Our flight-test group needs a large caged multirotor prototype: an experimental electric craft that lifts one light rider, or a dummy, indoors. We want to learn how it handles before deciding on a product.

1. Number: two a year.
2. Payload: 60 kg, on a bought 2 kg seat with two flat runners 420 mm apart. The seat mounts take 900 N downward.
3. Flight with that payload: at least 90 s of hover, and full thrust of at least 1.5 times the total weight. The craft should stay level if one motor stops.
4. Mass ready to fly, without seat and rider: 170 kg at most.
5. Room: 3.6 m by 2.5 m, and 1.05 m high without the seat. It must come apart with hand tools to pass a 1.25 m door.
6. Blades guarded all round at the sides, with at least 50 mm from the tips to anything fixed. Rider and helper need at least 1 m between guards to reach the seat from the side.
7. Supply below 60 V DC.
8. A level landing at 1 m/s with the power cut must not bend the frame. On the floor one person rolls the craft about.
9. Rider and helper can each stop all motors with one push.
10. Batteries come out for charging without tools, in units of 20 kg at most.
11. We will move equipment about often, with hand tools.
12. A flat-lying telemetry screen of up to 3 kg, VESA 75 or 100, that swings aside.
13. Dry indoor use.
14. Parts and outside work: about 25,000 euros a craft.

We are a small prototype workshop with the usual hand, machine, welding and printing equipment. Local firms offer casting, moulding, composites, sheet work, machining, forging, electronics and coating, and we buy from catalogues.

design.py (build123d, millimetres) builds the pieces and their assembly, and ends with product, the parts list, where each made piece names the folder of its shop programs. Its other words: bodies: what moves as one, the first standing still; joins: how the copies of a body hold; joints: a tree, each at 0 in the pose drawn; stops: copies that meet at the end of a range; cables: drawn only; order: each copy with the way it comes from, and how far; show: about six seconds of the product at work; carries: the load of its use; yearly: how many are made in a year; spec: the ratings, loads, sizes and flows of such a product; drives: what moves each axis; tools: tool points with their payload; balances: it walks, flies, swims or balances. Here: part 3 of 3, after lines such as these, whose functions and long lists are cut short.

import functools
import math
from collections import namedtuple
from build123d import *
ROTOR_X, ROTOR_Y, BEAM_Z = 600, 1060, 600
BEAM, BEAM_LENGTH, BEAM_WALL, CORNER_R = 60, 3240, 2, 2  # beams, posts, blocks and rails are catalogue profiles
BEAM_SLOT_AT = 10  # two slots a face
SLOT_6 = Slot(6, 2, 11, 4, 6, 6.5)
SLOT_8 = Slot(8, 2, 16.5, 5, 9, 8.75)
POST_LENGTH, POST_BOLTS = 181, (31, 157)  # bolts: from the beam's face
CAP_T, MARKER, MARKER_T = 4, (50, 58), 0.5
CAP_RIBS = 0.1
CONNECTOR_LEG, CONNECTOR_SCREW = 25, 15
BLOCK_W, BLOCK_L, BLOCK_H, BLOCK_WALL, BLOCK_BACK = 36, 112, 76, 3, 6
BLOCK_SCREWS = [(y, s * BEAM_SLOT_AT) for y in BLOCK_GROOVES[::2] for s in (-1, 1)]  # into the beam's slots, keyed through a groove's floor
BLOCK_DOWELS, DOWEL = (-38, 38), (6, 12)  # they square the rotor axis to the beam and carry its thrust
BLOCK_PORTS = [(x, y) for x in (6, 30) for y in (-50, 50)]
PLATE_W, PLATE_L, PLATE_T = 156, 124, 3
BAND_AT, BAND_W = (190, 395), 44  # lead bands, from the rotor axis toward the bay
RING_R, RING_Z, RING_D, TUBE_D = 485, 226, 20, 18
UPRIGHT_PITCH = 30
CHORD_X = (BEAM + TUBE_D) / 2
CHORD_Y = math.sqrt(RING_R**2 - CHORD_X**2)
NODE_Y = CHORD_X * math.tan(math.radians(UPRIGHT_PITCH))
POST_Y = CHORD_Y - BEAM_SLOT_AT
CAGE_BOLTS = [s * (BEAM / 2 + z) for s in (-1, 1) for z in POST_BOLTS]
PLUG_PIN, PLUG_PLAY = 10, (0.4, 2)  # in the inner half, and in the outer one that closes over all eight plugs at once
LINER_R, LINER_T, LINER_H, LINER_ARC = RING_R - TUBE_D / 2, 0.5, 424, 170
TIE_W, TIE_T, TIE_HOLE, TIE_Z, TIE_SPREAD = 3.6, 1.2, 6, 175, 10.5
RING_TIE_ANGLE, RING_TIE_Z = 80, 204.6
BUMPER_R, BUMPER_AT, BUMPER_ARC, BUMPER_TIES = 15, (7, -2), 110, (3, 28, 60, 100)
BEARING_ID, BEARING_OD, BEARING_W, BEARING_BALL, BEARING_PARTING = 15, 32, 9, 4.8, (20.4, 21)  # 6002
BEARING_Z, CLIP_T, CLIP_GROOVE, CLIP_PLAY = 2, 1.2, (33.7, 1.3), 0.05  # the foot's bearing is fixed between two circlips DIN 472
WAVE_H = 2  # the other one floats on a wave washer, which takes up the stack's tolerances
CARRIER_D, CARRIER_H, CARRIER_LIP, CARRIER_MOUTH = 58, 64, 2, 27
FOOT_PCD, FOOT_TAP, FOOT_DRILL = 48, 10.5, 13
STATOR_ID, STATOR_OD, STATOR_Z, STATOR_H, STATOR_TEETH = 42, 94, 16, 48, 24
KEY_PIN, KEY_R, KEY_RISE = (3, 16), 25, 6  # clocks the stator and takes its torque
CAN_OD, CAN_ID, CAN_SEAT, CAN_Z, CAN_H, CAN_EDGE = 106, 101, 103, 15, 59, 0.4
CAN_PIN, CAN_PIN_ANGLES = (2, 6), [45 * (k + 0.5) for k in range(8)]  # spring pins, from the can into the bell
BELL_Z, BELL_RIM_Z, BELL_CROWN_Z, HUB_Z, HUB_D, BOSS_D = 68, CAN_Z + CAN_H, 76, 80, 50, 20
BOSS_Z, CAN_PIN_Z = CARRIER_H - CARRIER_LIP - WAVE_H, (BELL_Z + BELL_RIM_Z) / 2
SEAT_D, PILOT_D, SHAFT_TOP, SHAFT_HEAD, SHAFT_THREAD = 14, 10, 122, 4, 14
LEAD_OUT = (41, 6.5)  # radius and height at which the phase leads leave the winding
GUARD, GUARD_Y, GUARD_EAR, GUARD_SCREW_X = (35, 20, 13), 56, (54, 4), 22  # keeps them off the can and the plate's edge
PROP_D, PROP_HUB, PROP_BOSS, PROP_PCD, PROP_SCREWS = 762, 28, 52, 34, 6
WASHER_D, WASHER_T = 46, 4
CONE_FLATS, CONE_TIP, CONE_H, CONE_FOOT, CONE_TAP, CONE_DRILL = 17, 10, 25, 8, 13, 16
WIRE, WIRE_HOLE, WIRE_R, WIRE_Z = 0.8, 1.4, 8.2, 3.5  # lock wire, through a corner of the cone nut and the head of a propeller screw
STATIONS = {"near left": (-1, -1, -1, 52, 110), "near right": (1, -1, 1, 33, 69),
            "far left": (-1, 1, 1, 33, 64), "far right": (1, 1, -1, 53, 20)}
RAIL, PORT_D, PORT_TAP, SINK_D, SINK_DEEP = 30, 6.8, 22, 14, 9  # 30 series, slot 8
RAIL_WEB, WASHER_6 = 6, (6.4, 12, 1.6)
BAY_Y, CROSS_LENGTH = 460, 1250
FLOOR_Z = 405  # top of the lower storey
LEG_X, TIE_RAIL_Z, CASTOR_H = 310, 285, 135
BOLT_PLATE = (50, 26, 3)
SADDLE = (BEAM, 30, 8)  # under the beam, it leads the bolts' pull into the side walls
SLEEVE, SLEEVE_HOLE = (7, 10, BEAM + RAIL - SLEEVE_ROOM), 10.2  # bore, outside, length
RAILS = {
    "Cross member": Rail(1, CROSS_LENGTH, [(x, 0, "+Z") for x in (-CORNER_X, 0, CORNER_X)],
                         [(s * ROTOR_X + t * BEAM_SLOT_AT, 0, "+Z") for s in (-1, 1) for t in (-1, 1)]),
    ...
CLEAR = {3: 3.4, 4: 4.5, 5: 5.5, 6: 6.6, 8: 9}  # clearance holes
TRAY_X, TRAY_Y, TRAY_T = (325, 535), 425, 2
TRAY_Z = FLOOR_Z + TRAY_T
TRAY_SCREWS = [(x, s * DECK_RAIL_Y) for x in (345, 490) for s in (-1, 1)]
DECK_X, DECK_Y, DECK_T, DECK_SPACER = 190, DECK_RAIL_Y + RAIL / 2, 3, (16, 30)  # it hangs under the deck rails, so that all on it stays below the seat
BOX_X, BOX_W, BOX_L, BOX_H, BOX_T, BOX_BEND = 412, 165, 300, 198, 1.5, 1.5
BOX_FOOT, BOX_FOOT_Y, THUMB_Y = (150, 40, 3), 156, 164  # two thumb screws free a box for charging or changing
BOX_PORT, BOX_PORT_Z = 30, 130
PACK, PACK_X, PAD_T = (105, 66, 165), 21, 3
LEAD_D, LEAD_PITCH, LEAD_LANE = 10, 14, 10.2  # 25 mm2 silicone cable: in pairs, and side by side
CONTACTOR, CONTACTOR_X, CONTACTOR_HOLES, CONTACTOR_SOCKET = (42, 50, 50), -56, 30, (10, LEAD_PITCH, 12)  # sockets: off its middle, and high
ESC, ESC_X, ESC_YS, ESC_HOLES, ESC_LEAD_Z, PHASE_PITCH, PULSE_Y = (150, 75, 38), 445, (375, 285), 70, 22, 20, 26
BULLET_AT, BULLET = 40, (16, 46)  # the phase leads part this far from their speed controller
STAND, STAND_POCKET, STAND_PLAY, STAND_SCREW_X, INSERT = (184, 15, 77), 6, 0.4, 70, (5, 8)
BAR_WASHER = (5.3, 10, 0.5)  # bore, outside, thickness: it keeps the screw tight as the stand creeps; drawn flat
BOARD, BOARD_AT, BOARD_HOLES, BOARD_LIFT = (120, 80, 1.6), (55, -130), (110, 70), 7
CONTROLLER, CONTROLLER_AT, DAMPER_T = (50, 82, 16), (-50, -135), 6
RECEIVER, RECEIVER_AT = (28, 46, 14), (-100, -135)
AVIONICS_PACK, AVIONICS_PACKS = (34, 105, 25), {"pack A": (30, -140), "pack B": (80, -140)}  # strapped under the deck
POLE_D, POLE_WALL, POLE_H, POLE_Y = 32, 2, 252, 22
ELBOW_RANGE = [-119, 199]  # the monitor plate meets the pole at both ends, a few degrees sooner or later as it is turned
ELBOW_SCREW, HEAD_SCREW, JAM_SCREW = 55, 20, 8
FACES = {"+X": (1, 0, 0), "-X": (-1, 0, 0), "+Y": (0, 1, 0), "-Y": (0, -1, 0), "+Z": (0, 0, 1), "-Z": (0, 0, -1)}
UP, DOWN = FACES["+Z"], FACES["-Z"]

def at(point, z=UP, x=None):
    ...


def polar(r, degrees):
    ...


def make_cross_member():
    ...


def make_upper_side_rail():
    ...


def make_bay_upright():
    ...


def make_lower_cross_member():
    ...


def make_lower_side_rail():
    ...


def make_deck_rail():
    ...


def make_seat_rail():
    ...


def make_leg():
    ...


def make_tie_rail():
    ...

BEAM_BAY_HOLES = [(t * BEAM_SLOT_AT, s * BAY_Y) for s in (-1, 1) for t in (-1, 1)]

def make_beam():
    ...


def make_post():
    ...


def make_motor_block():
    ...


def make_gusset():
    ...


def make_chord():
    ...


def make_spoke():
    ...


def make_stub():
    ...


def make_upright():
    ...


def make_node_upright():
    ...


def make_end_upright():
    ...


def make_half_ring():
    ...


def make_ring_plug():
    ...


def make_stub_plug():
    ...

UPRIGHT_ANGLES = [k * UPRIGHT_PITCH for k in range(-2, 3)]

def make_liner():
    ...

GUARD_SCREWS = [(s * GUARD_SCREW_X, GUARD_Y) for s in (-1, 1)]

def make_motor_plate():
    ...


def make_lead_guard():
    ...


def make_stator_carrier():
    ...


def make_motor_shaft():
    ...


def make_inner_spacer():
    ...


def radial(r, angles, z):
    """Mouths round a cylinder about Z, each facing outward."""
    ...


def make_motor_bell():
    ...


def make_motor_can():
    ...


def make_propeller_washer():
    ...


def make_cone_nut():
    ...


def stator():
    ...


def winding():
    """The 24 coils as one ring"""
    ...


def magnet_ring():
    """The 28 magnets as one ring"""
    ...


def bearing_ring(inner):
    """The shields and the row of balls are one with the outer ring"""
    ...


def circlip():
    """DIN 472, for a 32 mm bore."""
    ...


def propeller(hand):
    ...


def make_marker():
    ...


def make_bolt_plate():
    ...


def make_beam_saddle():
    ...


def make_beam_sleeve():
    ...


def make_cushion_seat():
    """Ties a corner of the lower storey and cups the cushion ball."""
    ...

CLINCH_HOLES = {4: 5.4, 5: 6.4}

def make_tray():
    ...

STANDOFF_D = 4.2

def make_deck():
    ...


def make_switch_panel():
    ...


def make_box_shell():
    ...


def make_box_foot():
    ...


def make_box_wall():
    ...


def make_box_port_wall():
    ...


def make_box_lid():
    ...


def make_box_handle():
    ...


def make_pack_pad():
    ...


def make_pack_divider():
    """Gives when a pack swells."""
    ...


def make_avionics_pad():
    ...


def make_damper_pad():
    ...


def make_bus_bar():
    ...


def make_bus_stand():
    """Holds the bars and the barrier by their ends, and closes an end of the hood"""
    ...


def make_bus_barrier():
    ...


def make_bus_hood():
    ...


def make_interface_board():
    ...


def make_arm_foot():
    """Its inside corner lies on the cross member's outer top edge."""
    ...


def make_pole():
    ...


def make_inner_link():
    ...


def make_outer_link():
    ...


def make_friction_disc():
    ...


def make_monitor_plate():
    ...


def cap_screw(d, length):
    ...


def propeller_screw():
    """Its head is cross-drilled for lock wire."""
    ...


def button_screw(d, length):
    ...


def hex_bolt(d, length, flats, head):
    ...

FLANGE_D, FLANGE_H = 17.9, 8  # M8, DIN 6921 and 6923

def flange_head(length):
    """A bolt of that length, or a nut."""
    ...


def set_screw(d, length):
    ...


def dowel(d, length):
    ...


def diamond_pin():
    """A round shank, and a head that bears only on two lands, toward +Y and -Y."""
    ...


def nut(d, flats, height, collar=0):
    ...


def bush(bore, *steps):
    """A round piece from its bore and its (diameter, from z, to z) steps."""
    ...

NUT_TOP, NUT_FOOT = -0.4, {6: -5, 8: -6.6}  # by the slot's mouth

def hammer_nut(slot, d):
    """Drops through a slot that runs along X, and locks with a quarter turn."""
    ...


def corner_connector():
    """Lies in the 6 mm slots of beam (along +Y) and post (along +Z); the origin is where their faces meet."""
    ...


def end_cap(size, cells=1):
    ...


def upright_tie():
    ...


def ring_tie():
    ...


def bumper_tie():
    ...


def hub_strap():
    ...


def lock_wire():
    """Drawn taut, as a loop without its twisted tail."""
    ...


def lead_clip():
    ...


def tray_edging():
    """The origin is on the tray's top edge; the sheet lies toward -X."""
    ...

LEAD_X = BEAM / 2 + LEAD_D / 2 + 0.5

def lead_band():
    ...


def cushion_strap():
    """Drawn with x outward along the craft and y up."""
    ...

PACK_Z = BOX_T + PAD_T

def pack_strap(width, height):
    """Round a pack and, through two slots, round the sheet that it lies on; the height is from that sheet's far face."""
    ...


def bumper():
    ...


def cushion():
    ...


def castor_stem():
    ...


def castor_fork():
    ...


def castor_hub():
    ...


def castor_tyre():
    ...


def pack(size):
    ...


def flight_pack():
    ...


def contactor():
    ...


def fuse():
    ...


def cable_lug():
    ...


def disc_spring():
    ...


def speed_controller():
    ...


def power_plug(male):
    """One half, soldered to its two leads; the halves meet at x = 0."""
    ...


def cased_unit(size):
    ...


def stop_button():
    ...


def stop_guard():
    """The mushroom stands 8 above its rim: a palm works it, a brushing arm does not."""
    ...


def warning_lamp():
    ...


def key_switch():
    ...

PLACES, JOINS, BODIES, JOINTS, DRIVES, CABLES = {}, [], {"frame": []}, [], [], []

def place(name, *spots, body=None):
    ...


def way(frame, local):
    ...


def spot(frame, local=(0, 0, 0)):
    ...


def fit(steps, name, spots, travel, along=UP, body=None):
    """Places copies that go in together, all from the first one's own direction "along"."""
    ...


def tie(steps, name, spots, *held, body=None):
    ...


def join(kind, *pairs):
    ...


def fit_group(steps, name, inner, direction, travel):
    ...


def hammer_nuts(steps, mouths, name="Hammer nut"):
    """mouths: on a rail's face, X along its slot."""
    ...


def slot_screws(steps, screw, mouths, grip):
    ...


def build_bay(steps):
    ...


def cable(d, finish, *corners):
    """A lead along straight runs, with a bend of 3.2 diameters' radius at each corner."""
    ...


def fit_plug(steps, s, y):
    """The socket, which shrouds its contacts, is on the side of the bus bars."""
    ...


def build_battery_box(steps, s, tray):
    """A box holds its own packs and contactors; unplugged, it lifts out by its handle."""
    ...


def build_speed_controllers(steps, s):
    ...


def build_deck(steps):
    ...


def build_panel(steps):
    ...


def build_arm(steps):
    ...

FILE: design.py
def build_drive(steps, name, station, up, hand, angle):
    """One motor on its plate, and its propeller. The lower one hangs inverted; its propeller still blows down."""
    plate = station * Rot(0, 90 - 90 * up, 0) * Pos(0, 0, BLOCK_H / 2)
    foot = plate * Pos(0, 0, PLATE_T)
    prop = Pos(*spot(foot, (0, 0, HUB_Z + PROP_HUB / 2))) * Rot(0, 0, angle)
    rotor = prop * Rot(90 - 90 * up, 0, 0) * Pos(0, 0, -HUB_Z - PROP_HUB / 2)
    motor, bell_steps, inner_rings = [], [], []
    carrier, = fit(motor, "Stator carrier", [foot], 0)
    fit(motor, "Wave washer", [foot * Pos(0, 0, BOSS_Z)], CARRIER_H + 5, DOWN)
    for z in (BOSS_Z - BEARING_W, BEARING_Z):
        inner_rings += place("Bearing inner ring", rotor * Pos(0, 0, z), body=name)
        motor.append({"put": [*place("Bearing outer ring", foot * Pos(0, 0, z)), inner_rings[-1]], "from": way(foot, DOWN), "travel": z + BEARING_W + 5})
        if z > BEARING_Z:
            fit(motor, "Inner spacer", [rotor * Pos(0, 0, BEARING_Z + BEARING_W)], CARRIER_H, DOWN, body=name)
        fit(motor, "Circlip", [foot * Pos(0, 0, BEARING_Z + (BEARING_W if z > BEARING_Z else -CLIP_T))], 20, DOWN)
    join("press", (fit(motor, "Key pin", [foot * Pos(0, KEY_R, STATOR_Z + KEY_RISE - KEY_PIN[1])], CARRIER_H)[0], carrier))
    core, = place("Stator", foot * Pos(0, 0, STATOR_Z))
    motor.append({"put": [core, *place("Winding", foot * Pos(0, 0, STATOR_Z))], "from": way(foot, UP), "travel": CARRIER_H + 5})
    shaft, = fit(motor, "Motor shaft", [rotor], SHAFT_TOP + 5, DOWN, body=name)
    can, = fit(bell_steps, "Motor can", [rotor * Pos(0, 0, CAN_Z)], 0, body=name)
    bell, = fit(bell_steps, "Motor bell", [rotor], 20, body=name)
    for mouth in radial(CAN_OD / 2, CAN_PIN_ANGLES, CAN_PIN_Z):
        join("press", (fit(bell_steps, "Can pin", [rotor * mouth], 8, body=name)[0], bell))
    magnets, = fit(bell_steps, "Magnet ring", [rotor * Pos(0, 0, STATOR_Z)], CAN_H, DOWN, body=name)
    fit_group(motor, f"{name} bell", bell_steps, way(foot, UP), SHAFT_TOP)
    join("press", (bell, shaft), *[(ring, shaft) for ring in inner_rings])
    join("glue", (core, carrier), (can, bell), (magnets, can))  # retaining compound for 180 C
    fit(motor, "Motor plate", [plate], 12, DOWN)
    fit(motor, "Motor screw", [plate * at((*polar(FOOT_PCD / 2, 45 + 90 * k), 0), DOWN) for k in range(4)], 16)
    fit(motor, "Lead guard", [foot * Pos(0, GUARD_Y)], GUARD[1] + 5, FACES["+Y"])
    fit(motor, "Guard screw", [foot * Pos(x, y, GUARD_EAR[1]) for x, y in GUARD_SCREWS], 12)
    fit_group(steps, f"{name} motor", motor, way(foot, UP), 30)
    fit(steps, "Plate bolt", [foot * Pos(s * (BEAM / 2 + x), y) for x, y in BLOCK_PORTS for s in (-1, 1)], 20)
    fit(steps, "Anticlockwise propeller" if hand > 0 else "Clockwise propeller", [prop], SHAFT_TOP - HUB_Z + 5, (0, 0, up), body=name)
    clamp = rotor * Pos(0, 0, HUB_Z + PROP_HUB + WASHER_T)
    fit(steps, "Propeller washer", [clamp * Pos(0, 0, -WASHER_T)], 20, body=name)
    screws = fit(steps, "Propeller screw", [clamp * Pos(*polar(PROP_PCD / 2, 360 / PROP_SCREWS * k)) for k in range(PROP_SCREWS)], 50, body=name)
    cone, = fit(steps, "Cone nut", [clamp], 16, body=name)
    join("glue", (cone, shaft))  # removable thread locker, as on the propeller, motor and plate screws
    tie(steps, "Lock wire", [clamp * Pos(0, 0, WIRE_Z)], cone, screws[0], body=name)
    JOINTS.append({"name": name, "type": "hinge", "on": "frame", "moves": name, "at": spot(foot, (0, 0, CARRIER_H / 2)), "axis": [0, 0, hand]})
    # 150 rpm/V gives 0.064 N m/A: 250 A steady (24 kPa in the air gap) and 330 A briefly. The propeller takes 21 N m at 6000 rpm and gives 440 N,
    # a pair 1.6 times that. Hovering asks 11 N m empty, and 15.5 N m at 212 kg with seat and rider, for the two minutes that the packs last.
    DRIVES.append({"joint": name, "by": [core, magnets], "rated": 16, "peak": 21, "speed": 6000 * 6})


def phase_leads(station, out, up):
    """From a motor along the beam's outer face, round the drum's end upright and down to the tails of its speed controller."""
    high, reach = up * (BLOCK_H / 2 + PLATE_T + LEAD_OUT[1]), ROTOR_X - ESC_X - ESC[0] / 2
    socket_z = TRAY_Z + ESC_LEAD_Z - BEAM_Z
    for k, colour in enumerate(("red", "black", "black")):
        x, lane = (1 - k) * LEAD_LANE, up * (k + 0.5) * LEAD_LANE
        socket_y = ROTOR_Y - ESC_YS[up > 0] + up * (k - 1) * PHASE_PITCH
        run = [(x, LEAD_OUT[0], high), (x, 80 + 5 * k, high), (LEAD_X + 5, 104 + 15 * k, up * (36 + 4 * k)), (LEAD_X, 142 + 9 * k, lane), (LEAD_X, 428, lane),
               (LEAD_X + 21, 462, lane), (LEAD_X + 21, 530 + lane, lane), (LEAD_X + 50, socket_y - 50, socket_z - 55), (5, socket_y, socket_z), (BULLET_AT + 8 - reach, socket_y, socket_z)]
        tail = [(BULLET_AT - 8 - reach, socket_y, socket_z), (4 - reach, socket_y, socket_z)]
        for lead in (run, tail):
            cable(LEAD_D, colour, *[spot(station, (out * u, v, w)) for u, v, w in lead])


def build_drum_face(steps, face):
    """A half ring with its spokes, chord and stubs; all TIG welded."""
    ring, = fit(steps, "Half ring", [face], 0)
    spokes = [fit(steps, "Spoke", [face * Pos(CHORD_X, s * NODE_Y) * Rot(0, 0, s * UPRIGHT_PITCH) * Rot(90 - 90 * s, 0, 0)], 20, FACES["-X"])[0] for s in (-1, 1)]
    chord, = fit(steps, "Chord", [face * Pos(CHORD_X, 0) * Rot(0, 0, 90)], CHORD_X + TUBE_D, FACES["+Y"])
    stubs = fit(steps, "Stub", [face * Pos(0, s * NODE_Y) for s in (-1, 1)], 20, FACES["-X"])
    join("weld", (chord, ring), *[(c, ring) for c in spokes], *[(c, chord) for c in spokes + stubs])
    return ring, chord


def build_drum_half(steps, name, half, bay_end, outer):
    """A drum's two halves are welded as a pair, on steel dummies of posts and plugs, and then drilled in line for their bolts."""
    inner, lid, bumper_end = [], [], -bay_end * outer
    low, low_chord = build_drum_face(inner, half * Pos(0, 0, -RING_Z))
    standing = at((RING_R, 0, 0), FACES["-X"], UP)
    uprights = {}
    for piece, angles in (("Upright", UPRIGHT_ANGLES[::2]), ("Node upright", UPRIGHT_ANGLES[1::2])):
        uprights.update(zip(angles, fit(inner, piece, [half * Rot(0, 0, a) * standing for a in angles], 20, FACES["+X"])))
    ends = [fit(inner, "End upright", [half * at((CHORD_X, s * CHORD_Y, 0), (0, -s, 0), (0, 0, -s))], 20, (-s, 0, 0))[0] for s in (-1, 1)]
    high, chord = build_drum_face(lid, half * Pos(0, 0, RING_Z))
    fit_group(inner, f"{name} top", lid, UP, 20)
    join("weld", *[(c, ring) for c in [*uprights.values(), *ends] for ring in (low, high)])
    liner, = fit(inner, "Liner", [half * Rot(90 - 90 * bay_end, 0, 0)], RING_R, FACES["-X"])
    for a, upright in uprights.items():
        tie(inner, "Upright tie", [half * Rot(0, 0, a) * Pos(RING_R, 0, t * TIE_Z) for t in (-1, 1)], upright, liner)
    for t, ring in ((1, high), (-1, low)):
        ties = [s for s in (-1, 1) if t > 0 or s != bumper_end]
        tie(inner, "Ring tie", [half * Rot(0, 0, s * RING_TIE_ANGLE) * Pos(RING_R, 0, t * RING_Z) * Rot(90 * t, 0, 0) for s in ties], ring, liner)
    if bumper_end:
        start = -LINER_ARC / 2 if bumper_end < 0 else LINER_ARC / 2 - BUMPER_ARC
        strip, = place("Bumper", half * Rot(0, 0, start) * Pos(0, 0, -RING_Z))
        inner.append({"put": [strip], "from": way(half, (*polar(1, start + BUMPER_ARC / 2), -0.4)), "travel": 40})
        tie(inner, "Bumper tie", [half * Rot(0, 0, bumper_end * (LINER_ARC / 2 - a)) * Pos(RING_R, 0, -RING_Z) * Rot(90, 0, 0) for a in BUMPER_TIES], strip, low)
    fit_group(steps, name, inner, way(half, FACES["+X"]), PROP_D / 2 + 20)
    return {1: chord, -1: low_chord}


def build_station(steps, name, beam):
    """Posts, motors and drum at one end of a beam; the station's +Y points at the bay."""
    s, t, hand, *angles = STATIONS[name]
    station, out = Pos(s * ROTOR_X, t * ROTOR_Y, BEAM_Z) * Rot(0, 0, 90 + 90 * t), -s * t
    for end in (1, -1):
        for up in (1, -1):
            root = station * Rot(0, 0, 90 - 90 * end) * Rot(0, 90 - 90 * up, 0) * Pos(0, POST_Y, BEAM / 2)
            corners = [root * Pos(u * BEAM_SLOT_AT, BEAM / 2) for u in (-1, 1)]
            fit(steps, "Corner connector", corners, BEAM_LENGTH / 2 - ROTOR_Y + end * (POST_Y + BEAM / 2) + 40, (0, -end, 0))
            post, = fit(steps, "Post", [root], CONNECTOR_LEG + 10)
            for face, offset in (("+Z", (0, CONNECTOR_SCREW, 6 - SLOT_6.deep)), ("+Y", (0, 6 - SLOT_6.deep, CONNECTOR_SCREW))):
                fit(steps, "Connector screw", [c * at(offset, FACES[face]) for c in corners], 10)
            if up > 0 or end > 0:
                join("press", (fit(steps, "Beam cap", [root * Pos(0, 0, POST_LENGTH)], 12)[0], post))
    tip = station * at((0, ROTOR_Y - BEAM_LENGTH / 2, 0), FACES["-Y"], FACES["+X"])
    cap, = fit(steps, "Beam cap", [tip], 12)
    join("press", (cap, beam))
    join("glue", (fit(steps, "Marker", [tip * Pos(0, 0, CAP_T)], 10)[0], cap))
    for turn in (0, 180):
        side, block = station * Rot(0, 0, turn) * Pos(BEAM / 2, 0), []
        mouths = [side * at((0, y, z), FACES["+X"], FACES["+Y"]) for y, z in BLOCK_SCREWS]
        hammer_nuts(steps, mouths, "Beam nut")
        body, = fit(block, "Motor block", [side], 0)
        seats = [side * at((0, y, 0), FACES["-X"], FACES["+Y"]) for y in BLOCK_DOWELS]
        join("press", (fit(block, "Block dowel", [seats[0] * Pos(0, 0, -BLOCK_BACK)], BLOCK_BACK + 2)[0], body))
        join("glue", (fit(block, "Diamond pin", [seats[1]], BLOCK_BACK + 2)[0], body))  # retaining compound; the lands are turned upright before it sets
        fit_group(steps, f"{name} block {turn}", block, way(side, FACES["+X"]), 20)
        for mouth, (_, z) in zip(mouths, BLOCK_SCREWS):  # in through the block's open end
            path = [way(side, (14, 0, 0)), [0, 0, math.copysign(BLOCK_H / 2, z)]]
            steps.append({"put": place("Block screw", mouth * Pos(0, 0, BLOCK_BACK)), "path": path})
    for up, level, angle in ((1, "upper", angles[0]), (-1, "lower", angles[1])):
        build_drive(steps, f"{name} {level}", station, up, hand * up, angle)
        phase_leads(station, out, up)
    tie(steps, "Lead band", [station * at((0, y, 0), (0, -out, 0), (out, 0, 0)) for y in BAND_AT], beam)
    chords = [build_drum_half(steps, f"{name} inner half", station * Rot(0, 0, 90 + 90 * out), -out, False)]
    for piece, y in (("Ring plug", RING_R), ("Stub plug", NODE_Y)):
        fit(steps, piece, [station * at((0, u * y, v * RING_Z), (out, 0, 0)) for u in (-1, 1) for v in (-1, 1)], PLUG_PIN + 5)
    chords.append(build_drum_half(steps, f"{name} outer half", station * Rot(0, 0, 90 - 90 * out), out, True))
    across = CHORD_X + TUBE_D / 2  # these bolts work in shear; their lock nuts are set snug, 1 N m, not to crush the tubes
    fit(steps, "Drum bolt", [station * at((-out * across, u * CHORD_Y, z), (-out, 0, 0)) for u in (-1, 1) for z in CAGE_BOLTS], 115)
    fit(steps, "Lock nut", [station * at((out * across, u * CHORD_Y, z), (out, 0, 0)) for u in (-1, 1) for z in CAGE_BOLTS], 20)
    for up in (1, -1):
        tie(steps, "Hub strap", [station * Pos(0, 0, up * RING_Z) * Rot(90, 0, 0)], *[half[up] for half in chords])


def build_beam(steps, s):
    side, inner = "left" if s < 0 else "right", []
    where = Pos(s * ROTOR_X, 0, BEAM_Z)
    beam, = fit(inner, "Beam", [where], 0)
    for end in ("near", "far"):
        build_station(inner, f"{end} {side}", beam)
    fit_group(steps, f"{side} beam", inner, [s, 0, 0], 600)
    top, under = BEAM / 2 + RAIL, -BEAM / 2 - SADDLE[2]
    fit(steps, "Beam sleeve", [where * Pos(x, y, -BEAM / 2) for x, y in BEAM_BAY_HOLES], SLEEVE[2] + 5)
    fit(steps, "Bolt plate", [where * Pos(0, t * BAY_Y, top) for t in (-1, 1)], 10)
    fit(steps, "Beam bolt", [where * Pos(x, y, top + BOLT_PLATE[2]) for x, y in BEAM_BAY_HOLES], 115)  # 4 N m: 6.7 kN a pair, under which the beam springs 0.37
    fit(steps, "Beam saddle", [where * Pos(0, t * BAY_Y, under) for t in (-1, 1)], 25, DOWN)
    fit(steps, "Lock nut", [where * at((x, y, under), DOWN) for x, y in BEAM_BAY_HOLES], 20)


def build_craft():
    steps = []
    build_bay(steps)
    build_deck(steps)
    for s in (-1, 1):
        tray = Pos(0, 0, FLOOR_Z) * Rot(0, 0, 90 - 90 * s)
        mouths, loaded = [tray * Pos(x, y) for x, y in TRAY_SCREWS], []
        sheet, = fit(loaded, "Tray", [tray], 0)
        join("press", *[(c, sheet) for c in fit(loaded, "Tray nut", [tray * at((BOX_X, t * THUMB_Y, 0), DOWN) for t in (-1, 1)], 6)])
        build_speed_controllers(loaded, s)
        hammer_nuts(steps, mouths)
        name = "left tray" if s < 0 else "right tray"
        steps += [{"group": name, "steps": loaded}, {"put": [f"@{name}"], "path": [[0, 0, 60], [-130 * s, 0, 0], [0, 0, 300]]}]
        slot_screws(steps, "Plate screw", mouths, TRAY_T)
        for y in (t * v for t in (-1, 1) for v in ESC_YS):
            fit_plug(steps, s, y)
        build_battery_box(steps, s, tray)
    build_panel(steps)
    for s in (-1, 1):
        build_beam(steps, s)
    build_arm(steps)
    return steps


def copies(name, shape):
    return [where * shape for where in PLACES[name]]


ORDER = build_craft()

if __name__ == "__main__":
    assembly = Compound(children=[
        *copies("Beam", make_beam()),  # Beam
        *copies("Post", make_post()),  # Post
        *copies("Motor block", make_motor_block()),  # Motor block
        *copies("Cross member", make_cross_member()),  # Cross member
        *copies("Upper side rail", make_upper_side_rail()),  # Upper side rail
        *copies("Bay upright", make_bay_upright()),  # Bay upright
        *copies("Lower cross member", make_lower_cross_member()),  # Lower cross member
        *copies("Lower side rail", make_lower_side_rail()),  # Lower side rail
        *copies("Deck rail", make_deck_rail()),  # Deck rail
        *copies("Seat rail", make_seat_rail()),  # Seat rail
        *copies("Leg", make_leg()),  # Leg
        *copies("Tie rail", make_tie_rail()),  # Tie rail
        *copies("Gusset", make_gusset()),  # Gusset
        *copies("Bolt plate", make_bolt_plate()),  # Bolt plate
        *copies("Beam saddle", make_beam_saddle()),  # Beam saddle
        *copies("Beam sleeve", make_beam_sleeve()),  # Beam sleeve
        *copies("Cushion seat", make_cushion_seat()),  # Cushion seat
        *copies("Marker", make_marker()),  # Marker
        *copies("Half ring", make_half_ring()),  # Half ring
        *copies("Chord", make_chord()),  # Chord
        *copies("Spoke", make_spoke()),  # Spoke
        *copies("Stub", make_stub()),  # Stub
        *copies("Upright", make_upright()),  # Upright
        *copies("Node upright", make_node_upright()),  # Node upright
        *copies("End upright", make_end_upright()),  # End upright
        *copies("Ring plug", make_ring_plug()),  # Ring plug
        *copies("Stub plug", make_stub_plug()),  # Stub plug
        *copies("Liner", make_liner()),  # Liner
        *copies("Motor plate", make_motor_plate()),  # Motor plate
        *copies("Lead guard", make_lead_guard()),  # Lead guard
        *copies("Stator carrier", make_stator_carrier()),  # Stator carrier
        *copies("Motor shaft", make_motor_shaft()),  # Motor shaft
        *copies("Inner spacer", make_inner_spacer()),  # Inner spacer
        *copies("Motor bell", make_motor_bell()),  # Motor bell
        *copies("Motor can", make_motor_can()),  # Motor can
        *copies("Propeller washer", make_propeller_washer()),  # Propeller washer
        *copies("Cone nut", make_cone_nut()),  # Cone nut
        *copies("Tray", make_tray()),  # Tray
        *copies("Deck", make_deck()),  # Deck
        *copies("Switch panel", make_switch_panel()),  # Switch panel
        *copies("Box shell", make_box_shell()),  # Box shell
        *copies("Box foot", make_box_foot()),  # Box foot
        *copies("Box wall", make_box_wall()),  # Box wall
        *copies("Box port wall", make_box_port_wall()),  # Box port wall
        *copies("Box lid", make_box_lid()),  # Box lid
        *copies("Box handle", make_box_handle()),  # Box handle
        *copies("Pack pad", make_pack_pad()),  # Pack pad
        *copies("Pack divider", make_pack_divider()),  # Pack divider
        *copies("Avionics pad", make_avionics_pad()),  # Avionics pad
        *copies("Damper pad", make_damper_pad()),  # Damper pad
        *copies("Bus bar", make_bus_bar()),  # Bus bar
        *copies("Bus stand", make_bus_stand()),  # Bus stand
        *copies("Bus barrier", make_bus_barrier()),  # Bus barrier
        *copies("Bus hood", make_bus_hood()),  # Bus hood
        *copies("Interface board", make_interface_board()),  # Interface board
        *copies("Arm foot", make_arm_foot()),  # Arm foot
        *copies("Pole", make_pole()),  # Pole
        *copies("Inner link", make_inner_link()),  # Inner link
        *copies("Outer link", make_outer_link()),  # Outer link
        *copies("Friction disc", make_friction_disc()),  # Friction disc
        *copies("Monitor plate", make_monitor_plate()),  # Monitor plate
        *copies("Stator", stator()),  # Stator
        *copies("Winding", winding()),  # Winding
        *copies("Magnet ring", magnet_ring()),  # Magnet ring
        *copies("Bearing inner ring", bearing_ring(True)),  # Bearing inner ring
        *copies("Bearing outer ring", bearing_ring(False)),  # Bearing outer ring
        *copies("Circlip", circlip()),  # Circlip
        *copies("Wave washer", bush(25.6, (BEARING_OD - 0.4, 0, WAVE_H))),  # Wave washer
        *copies("Anticlockwise propeller", propeller(1)),  # Anticlockwise propeller
        *copies("Clockwise propeller", propeller(-1)),  # Clockwise propeller
        *copies("Beam cap", end_cap(BEAM)),  # Beam cap

        *copies("Rail cap", end_cap(RAIL)),  # Rail cap
        *copies("Deep rail cap", end_cap(RAIL, 2)),  # Deep rail cap
        *copies("Pole cap", bush(0, (POLE_D, 0, 3), (POLE_D - 2 * POLE_WALL + CAP_RIBS, -10, 0))),  # Pole cap
        *copies("Corner connector", corner_connector()),  # Corner connector
        *copies("Hammer nut", hammer_nut(SLOT_8, 6)),  # Hammer nut
        *copies("Beam nut", hammer_nut(SLOT_6, 5)),  # Beam nut
        *copies("Bumper", bumper()),  # Bumper
        *copies("Cushion", cushion()),  # Cushion
        *copies("Castor stem", castor_stem()),  # Castor stem
        *copies("Castor fork", castor_fork()),  # Castor fork
        *copies("Castor hub", castor_hub()),  # Castor hub
        *copies("Castor tyre", castor_tyre()),  # Castor tyre
        *copies("Upright tie", upright_tie()),  # Upright tie
        *copies("Ring tie", ring_tie()),  # Ring tie
        *copies("Bumper tie", bumper_tie()),  # Bumper tie
        *copies("Hub strap", hub_strap()),  # Hub strap
        *copies("Lock wire", lock_wire()),  # Lock wire
        *copies("Lead clip", lead_clip()),  # Lead clip
        *copies("Tray edging", tray_edging()),  # Tray edging
        *copies("Lead band", lead_band()),  # Lead band
        *copies("Cushion strap", cushion_strap()),  # Cushion strap
        *copies("Pack strap", pack_strap(PACK[0], PACK_Z + PACK[2])),  # Pack strap
        *copies("Avionics strap", pack_strap(AVIONICS_PACK[0], DECK_T + PAD_T + AVIONICS_PACK[2])),  # Avionics strap
        *copies("Flight pack", flight_pack()),  # Flight pack
        *copies("Contactor", contactor()),  # Contactor
        *copies("Fuse", fuse()),  # Fuse
        *copies("Cable lug", cable_lug()),  # Cable lug
        *copies("Phase connector", bush(LEAD_D + 0.2, (BULLET[0], -BULLET[1] / 2, BULLET[1] / 2))),  # Phase connector
        *copies("Speed controller", speed_controller()),  # Speed controller
        *copies("Power plug", power_plug(True)),  # Power plug
        *copies("Power socket", power_plug(False)),  # Power socket
        *copies("Harness plug", bush(5.2, (15, -22, 22))),  # Harness plug
        *copies("Grommet", bush(BOX_PORT - 4, (BOX_PORT + 5, -2, 0), (BOX_PORT, 0, BOX_T), (BOX_PORT + 5, BOX_T, BOX_T + 2))),  # Grommet
        *copies("Flight controller", cased_unit(CONTROLLER)),  # Flight controller
        *copies("Receiver", cased_unit(RECEIVER)),  # Receiver
        *copies("Avionics pack", pack(AVIONICS_PACK)),  # Avionics pack
        *copies("Stop button", stop_button()),  # Stop button
        *copies("Stop guard", stop_guard()),  # Stop guard
        *copies("Warning lamp", warning_lamp()),  # Warning lamp
        *copies("Key switch", key_switch()),  # Key switch
        *copies("Switch nut", nut(22, 27, 5)),  # Switch nut
        *copies("Frame screw", cap_screw(8, 40)),  # Frame screw
        *copies("Long frame screw", cap_screw(8, 70)),  # Long frame screw
        *copies("Gusset screw", cap_screw(6, 12)),  # Gusset screw
        *copies("Plate screw", button_screw(6, 10)),  # Plate screw
        *copies("Cushion screw", button_screw(6, 14)),  # Cushion screw
        *copies("Seat rail screw", cap_screw(6, 30)),  # Seat rail screw
        *copies("Deck screw", button_screw(6, 40)),  # Deck screw
        *copies("Beam bolt", cap_screw(6, 110)),  # Beam bolt
        *copies("Block screw", cap_screw(5, 12)),  # Block screw
        *copies("Drum bolt", cap_screw(6, 110)),  # Drum bolt
        *copies("Plate bolt", hex_bolt(5, 16, 8, 3.5)),  # Plate bolt
        *copies("Motor screw", cap_screw(5, 12)),  # Motor screw
        *copies("Propeller screw", propeller_screw()),  # Propeller screw
        *copies("Guard screw", button_screw(4, 8)),  # Guard screw
        *copies("Connector screw", set_screw(4, 6)),  # Connector screw
        *copies("Collar screw", set_screw(8, 8)),  # Collar screw
        *copies("Elbow screw", cap_screw(8, ELBOW_SCREW)),  # Elbow screw
        *copies("Head screw", button_screw(8, HEAD_SCREW)),  # Head screw
        *copies("Contactor screw", button_screw(5, 10)),  # Contactor screw
        *copies("Controller screw", button_screw(4, 10)),  # Controller screw
        *copies("Lid screw", bush(0, (16, 6, 9.5), (8, 0, 6), (4, -8, 0))),  # Lid screw
        *copies("Board screw", button_screw(3, 6)),  # Board screw
        *copies("Stand screw", button_screw(4, 10)),  # Stand screw
        *copies("Bar screw", button_screw(5, 10)),  # Bar screw
        *copies("Thumb screw", bush(0, (20, 7.5, 11.5), (10, 0, 7.5), (5, -10, 0))),  # Thumb screw
        *copies("Terminal bolt", flange_head(16)),  # Terminal bolt
        *copies("Fuse bolt", flange_head(20)),  # Fuse bolt
        *copies("Lock nut", nut(6, 10, 5.2, 1.8)),  # Lock nut
        *copies("Fuse nut", flange_head(0)),  # Fuse nut
        *copies("Insert", bush(4, (INSERT[0], -INSERT[1], 0))),  # Insert
        *copies("Clinch nut", bush(4, (7.9, 0, 2), (CLINCH_HOLES[4], -0.9, 0))),  # Clinch nut
        *copies("Tray nut", bush(5, (8.7, 0, 2), (CLINCH_HOLES[5], -0.9, 0))),  # Tray nut
        *copies("Standoff", bush(3, (STANDOFF_D, 0, DECK_T + BOARD_LIFT))),  # Standoff
        *copies("Deck spacer", bush(CLEAR[6], (DECK_SPACER[0], 0, DECK_SPACER[1]))),  # Deck spacer
        *copies("Seat rail washer", bush(WASHER_6[0], (WASHER_6[1], 0, WASHER_6[2]))),  # Seat rail washer
        *copies("Bar washer", bush(BAR_WASHER[0], (BAR_WASHER[1], 0, BAR_WASHER[2]))),  # Bar washer
        *copies("Disc spring", disc_spring()),  # Disc spring
        *copies("Jam screw", set_screw(8, JAM_SCREW)),  # Jam screw
        *copies("Block dowel", dowel(*DOWEL)),  # Block dowel
        *copies("Diamond pin", diamond_pin()),  # Diamond pin
        *copies("Key pin", dowel(*KEY_PIN)),  # Key pin
        *copies("Can pin", bush(CAN_PIN[0] - 0.8, (CAN_PIN[0], -CAN_PIN[1], 0))),  # Can pin
    ])


def made(names, material, finish, **more):
    return {name: {"folder": name.lower().replace(" ", "_"), "material": material, "finish": finish, **more} for name in names}


def bought(name, finish, material, grams, *threads, **more):
    return {"bought": name, "finish": finish, "material": material, "grams": grams, **({"threads": list(threads)} if threads else {}), **more}


def thread(male, d, pitch, start, end):
    return {"male": male, "d": d, "pitch": pitch, "from": list(start), "to": list(end)}


STATOR_KIT = "frameless outrunner motor stator 94 x 48, 24 slots, 150 rpm/V, 14 cells, 250 A, 330 A peak"
CASTOR = "swivel castor 80 x 24 with M8 stem and brake, polyurethane tyre, 100 kg"
TIE, STRAP = "cable tie 3.6 mm", "hook-and-loop strap 22 mm"
STANDARD = {
    "Bearing inner ring": "BEARING 6002", "Bearing outer ring": "BEARING 6002", "Frame screw": "ISO4762 M8x40", "Long frame screw": "ISO4762 M8x70",
    "Gusset screw": "ISO4762 M6x12", "Plate screw": "ISO7380 M6x10", "Seat rail screw": "ISO4762 M6x30", "Deck screw": "ISO7380 M6x40", "Beam bolt": "ISO4762 M6x110",
    "Block screw": "ISO4762 M5x12", "Drum bolt": "ISO4762 M6x110", "Plate bolt": "ISO4017 M5x16", "Motor screw": "ISO4762 M5x12", "Guard screw": "ISO7380 M4x8",
    "Connector screw": "ISO4026 M4x6", "Collar screw": "ISO4026 M8x8", "Elbow screw": "ISO4762 M8x55",
    "Head screw": "ISO7380 M8x20", "Contactor screw": "ISO7380 M5x10", "Controller screw": "ISO7380 M4x10",
    "Board screw": "ISO7380 M3x6", "Stand screw": "ISO7380 M4x10", "Jam screw": "ISO4026 M8x8", "Seat rail washer": "ISO7089 M6",
    "Lock nut": "ISO7040 M6", "Clinch nut": "CLINCH M4", "Tray nut": "CLINCH M5", "Standoff": "STANDOFF M3x10",
    "Bar screw": "ISO7380 M5x10", "Bar washer": "DIN137 M5", "Block dowel": "ISO2338 6x12", "Key pin": "ISO2338 3x16", "Cushion screw": "ISO7380 M6x14",
}
PANEL_THREAD = thread(True, 22, 1, (0, 0, 0), (0, 0, -14))
ROTORS = [drive["joint"] for drive in DRIVES]
ANTICLOCKWISE = [joint["name"] for joint in JOINTS if joint["name"] in ROTORS and joint["axis"][2] > 0]


def flight(*phases):
    """phases: (turns, seconds, the rotors that make one turn more)."""
    angles, show = dict.fromkeys(ROTORS, 0), []
    for k, (turns, seconds, faster) in enumerate(phases):
        angles = {name: angle + 360 * (turns + (name in faster)) for name, angle in angles.items()}
        show.append({"move": angles, "seconds": seconds, "steady": 0 < k < len(phases) - 1})
    return show


product = {
    "name": "Caged coaxial octocopter",
    "yearly": 2,
    "pieces": {
        **made(["Beam", "Post", "Motor block", *RAILS], "aluminium 6063-T6", "aluminium"),
        **made(["Half ring", "Chord", "Spoke", "Stub", "Upright", "Node upright", "End upright"], "aluminium 6063-T6", "aluminium"),
        **made(["Gusset", "Beam saddle", "Beam sleeve", "Inner spacer"], "aluminium 6061-T6", "aluminium"),
        **made(["Stator carrier", "Motor bell", "Inner link", "Outer link", "Propeller washer", "Bolt plate"], "aluminium 6061-T6", "black anodised"),
        **made(["Cone nut"], "aluminium 6061-T6", "black anodised", threads=[thread(False, 10, 1.5, (0, 0, 0), (0, 0, CONE_TAP))]),
        **made(["Motor shaft"], "alloy steel 42CrMo4", "blackened steel", threads=[thread(True, 10, 1.5, (0, 0, SHAFT_TOP), (0, 0, SHAFT_TOP - SHAFT_THREAD))]),
        **made(["Motor can"], "mild steel S235", "nickel"),
        **made(["Motor plate"], "stainless steel 304", "stainless steel"),
        **made(["Cushion seat", "Deck", "Switch panel"], "aluminium 5052-H32", "aluminium"),
        **made(["Tray"], "aluminium 5052-H32", "black anodised"),
        **made(["Box shell", "Box foot", "Box wall", "Box port wall", "Box lid", "Box handle"], "aluminium 5052-H32", "#2f74d8 paint"),
        **made(["Arm foot", "Monitor plate"], "steel DC01", "black paint"),
        **made(["Pole"], "mild steel S235", "black paint"),
        **made(["Ring plug", "Stub plug", "Friction disc"], "acetal (POM)", "black plastic"),
        **made(["Liner"], "PC", "clear", flexible=True),
        **made(["Marker"], "PET", "#2f7d4c plastic"),
        **made(["Pack pad", "Pack divider", "Avionics pad", "Damper pad"], "foam", "black foam"),
        **made(["Bus bar"], "brass C360", "brass"),
        **made(["Bus stand", "Lead guard"], "ASA", "black plastic"),
        **made(["Bus barrier", "Bus hood"], "PC", "clear"),
        **made(["Interface board"], "FR4", "green"),
        **{name: {"bought": size, "finish": "steel" if "BEARING" in size else "zinc steel"} for name, size in STANDARD.items()},
        "Insert": {"bought": "INSERT M4x8", "finish": "brass"},
        "Stator": bought(STATOR_KIT, "dark grey steel", "electrical steel", 1070),
        "Winding": bought(STATOR_KIT, "copper", "copper", 625),
        "Magnet ring": bought("frameless outrunner motor rotor, 28 NdFeB magnets, 101 x 95 x 52", "nickel", "magnet", 310),
        "Circlip": bought("circlip DIN 472 32 x 1.2", "blackened steel", "spring steel", 2.2, flexible=True),
        "Wave washer": bought("wave washer for 32 mm bearings, 3.8 high when free, 90 N at 2", "blackened steel", "spring steel", 1),
        "Diamond pin": bought("diamond locating pin DIN 6321 C 6 x 7", "steel", "steel", 1.5),
        "Can pin": bought("spring pin ISO 8752 2 x 6", "steel", "spring steel", 0.1),
        "Anticlockwise propeller": bought("three-blade propeller 30 x 12, 6500 rpm, anticlockwise", "white paint", "carbon fibre epoxy", 330),
        "Clockwise propeller": bought("three-blade propeller 30 x 12, 6500 rpm, clockwise", "white paint", "carbon fibre epoxy", 330),
        "Beam cap": bought("profile end cap 60 x 60", "black plastic", "PA6", 18),
        "Rail cap": bought("profile end cap 30 x 30", "black plastic", "PA6", 4),
        "Deep rail cap": bought("profile end cap 30 x 60", "light grey plastic", "PA6", 8),
        "Pole cap": bought("tube plug 32 x 2", "black plastic", "HDPE", 6),
        "Corner connector": bought("inside corner connector, slot 6", "zinc steel", "steel", 14, thread(False, 4, 0.7, (0, CONNECTOR_SCREW, -0.3), (0, CONNECTOR_SCREW, -5.2)),
                                   thread(False, 4, 0.7, (0, -0.3, CONNECTOR_SCREW), (0, -5.2, CONNECTOR_SCREW))),
        "Hammer nut": bought("hammer nut M6, slot 8", "zinc steel", "steel", 4, thread(False, 6, 1, (0, 0, NUT_TOP), (0, 0, NUT_FOOT[8]))),
        "Beam nut": bought("hammer nut M5, slot 6", "zinc steel", "steel", 1.2, thread(False, 5, 0.8, (0, 0, NUT_TOP), (0, 0, NUT_FOOT[6]))),
        "Bumper": bought("foam edge guard 30 mm, 930 long", "#e3d3a6 foam", "foam", 45),
        "Cushion": bought("inflated rubber ball, size 3", "black rubber", "rubber", 300),
        "Castor stem": bought(CASTOR, "zinc steel", "steel", 110, thread(True, 8, 1.25, (0, 0, CASTOR_H), (0, 0, CASTOR_H + 18))),
        "Castor fork": bought(CASTOR, "zinc steel", "steel", 140),
        "Castor hub": bought(CASTOR, "grey plastic", "PP", 40),
        "Castor tyre": bought(CASTOR, "black rubber", "TPU", 60),
        **{name: bought(TIE, "black plastic", "PA6", 1, flexible=True) for name in ("Upright tie", "Ring tie", "Bumper tie")},
        **{name: bought(STRAP, "black fabric", "fabric", grams) for name, grams in (("Hub strap", 6), ("Cushion strap", 18), ("Pack strap", 14), ("Avionics strap", 4))},
        "Lead band": bought("cloth tape 44 mm", "#d0202a fabric", "fabric", 5),
        "Flight pack": bought("lithium-polymer battery 14S 51.8 V 8 Ah 45C, with 250 A fuse, cell monitor and thermistor on isolated CAN, "
                              "keyed 10 mm sockets, charge socket and lifting loop", "dark grey plastic", "cells", 2780),
        "Contactor": bought("contactor 60 V 250 A, 400 A peak, with precharge and shrouded 10 mm sockets, coil 12 V 1.5 W", "black plastic", "PBT", 230,
                            *[thread(False, 5, 0.8, (0, s * CONTACTOR_HOLES / 2, 0), (0, s * CONTACTOR_HOLES / 2, 12)) for s in (-1, 1)]),
        "Fuse": bought("bolt-down fuse class T 250 A, 125 V DC, breaks 20 kA", "white plastic", "copper", 95),
        **{name: bought(f"serrated flange bolt DIN 6921 M8 x {length}", "zinc steel", "steel", grams, thread(True, 8, 1.25, (0, 0, 0), (0, 0, -length)))
           for name, length, grams in (("Terminal bolt", 16, 16), ("Fuse bolt", 20, 17))},
        "Fuse nut": bought("serrated flange nut DIN 6923 M8", "zinc steel", "steel", 7, thread(False, 8, 1.25, (0, 0, 0), (0, 0, FLANGE_H))),
        "Thumb screw": bought("knurled thumb screw DIN 464 M5 x 10", "zinc steel", "steel", 16, thread(True, 5, 0.8, (0, 0, 0), (0, 0, -10))),
        "Lid screw": bought("knurled thumb screw DIN 464 M4 x 8", "zinc steel", "steel", 9, thread(True, 4, 0.7, (0, 0, 0), (0, 0, -8))),
        "Propeller screw": bought("socket head screw M5 x 45 with cross-drilled head", "zinc steel", "steel", 9, thread(True, 5, 0.8, (0, 0, -23), (0, 0, -45))),
        "Lock wire": bought("lock wire 0.8 mm", "stainless steel", "stainless steel 304", 0.2, flexible=True),
        "Lead clip": bought("self-adhesive clip for three 3 mm leads", "black plastic", "PA6", 1),
        "Tray edging": bought("rubber edge trim for 2 mm sheet, 20 long", "black rubber", "rubber", 0.5),
        "Deck spacer": bought("spacer 16 x 6.6 x 30", "aluminium", "aluminium", 14),
        "Cable lug": bought("crimp lug 25 mm2 M8", "tin", "copper", 16),
        "Speed controller": bought("brushless speed controller 14S 60 V 350 A, opto-isolated, with current limit", "black paint", "aluminium", 460,
                                   *[thread(False, 4, 0.7, (s * ESC_HOLES / 2, 0, 0), (s * ESC_HOLES / 2, 0, 10)) for s in (-1, 1)]),
        **{name: bought("keyed anti-spark plug and flanged socket, 10 mm contacts, 300 A, 450 A peak", "#e8b420 plastic", "PA6", 36) for name in ("Power plug", "Power socket")},
        "Phase connector": bought("insulated bullet plug and socket, 10 mm, 300 A, 450 A peak", "#e8b420 plastic", "brass", 24),  # mated, as one piece
        "Harness plug": bought("screw-locked plug and socket M12, 4 poles, 4 A", "black plastic", "PA6", 20),  # mated, as one piece
        "Disc spring": bought("disc spring DIN 2093 A16, 16 x 8.2 x 0.9, 1.25 high when free", "blackened steel", "spring steel", 1),
        "Grommet": bought("cable grommet 30 x 1.5", "black rubber", "rubber", 4),
        "Flight controller": bought("flight controller 5 V 2 W, with two supply inputs, CAN, gyroscopes, accelerometers and barometer", "dark grey plastic", "ABS", 40),
        "Receiver": bought("radio receiver 2.4 GHz 5 V", "white plastic", "ABS", 17),
        "Avionics pack": bought("lithium-polymer battery 3S 11.1 V 2.2 Ah, with protection and thermistor", "#3050a0 plastic", "cells", 185),
        "Stop button": bought("latching mushroom stop switch 22 mm, two poles, 24 V 6 A", "#c0281e plastic", "PA6", 45, PANEL_THREAD),
        "Stop guard": bought("guard collar for 22 mm mushroom switches", "#e8b420 plastic", "PA6", 12),
        "Warning lamp": bought("flashing lamp with buzzer 22 mm, 12 V 0.4 W", "#e07818 plastic", "PC", 22, PANEL_THREAD),
        "Key switch": bought("key switch 22 mm, two poles, 24 V 6 A", "chrome", "zinc", 60, PANEL_THREAD),
        "Switch nut": bought("panel nut M22 x 1", "black plastic", "PA6", 3, thread(False, 22, 1, (0, 0, 0), (0, 0, 5))),
    },
    "bodies": BODIES,
    "joins": JOINS,
    "joints": JOINTS,
    "stops": [{"joint": "arm elbow", "at": end, "between": ["Monitor plate-1", "Pole-1"]} for end in ELBOW_RANGE],
    "drives": DRIVES,
    "tools": [{"on": "Seat rail-1", "at": [0, 0, FLOOR_Z + RAIL], "payload_kg": 60}],
    "balances": True,  # it flies; on the floor it stands on its castors
    "carries": [{"on": ["Seat rail-1", "Seat rail-2"], "newtons": 900}],  # that rider at 1.5 g
    # Power rail: 8 packs 51.8 V (charged to 57.4), each 190 A hovering with the rider and 330 A briefly -> its own 250 A fuse -> contactor -> plug -> bus bars.
    # Each of the 8 speed controllers (350 A, limited to 330): 250 A fuse -> plug on two leads from the bus bars, three with bullet connectors to its motor,
    # and an orange two-core pulse lead from the interface board. Power leads are 25 mm2 silicone cable (red, black; 180 C), which 250 A warms by 40 K
    # in a flight. The frame carries no current.
    # Avionics rail: two 11.1 V packs (red, black), each through its own 3 A fuse to its own 5 V, 1 A converter and its own input of the flight controller
    # (red two-cores; signals grey), which feeds the receiver (orange). Either pack alone keeps everything running.
    # Coil rail: 11.1 V from both packs through diodes, in a left and a right channel of 0.5 A: 1 A fuse -> a pole of the stop button and of the key switch
    # (blue two-cores) -> 4 contactor coils (yellow) -> a transistor that a pulse from the flight controller sets, and that then holds itself on.
    # Only button and key cut all drives; a reset of the controller cuts none, and one box's packs carry the craft down if the other channel fails.
    # Pack data: each pack sends its cells' voltages, current and temperature on CAN (green, then in the yellow harness) to the flight controller. That arms
    # only if all eight lie within 0.3 V, sets off the warning lamp (white two-core) at 40 % or 60 C, and lands at 25 % or when the radio is lost.
    # The speed controllers have no low-voltage cut-off, and the motors no brakes or encoders.
    "cables": CABLES,
    "order": ORDER,
    "show": flight((1, 1, []), (2, 1, []), (2, 1, [name for name in ROTORS if "right" in name]), (2, 1, [name for name in ROTORS if "far" in name]),
                   (2, 1, ANTICLOCKWISE), (1, 1, [])),
    "spec": {"grams": 130000, "size": [2214, 3249, 918], "volts": 51.8, "mates": [["Monitor plate-1", "VESA 100"]]},
}
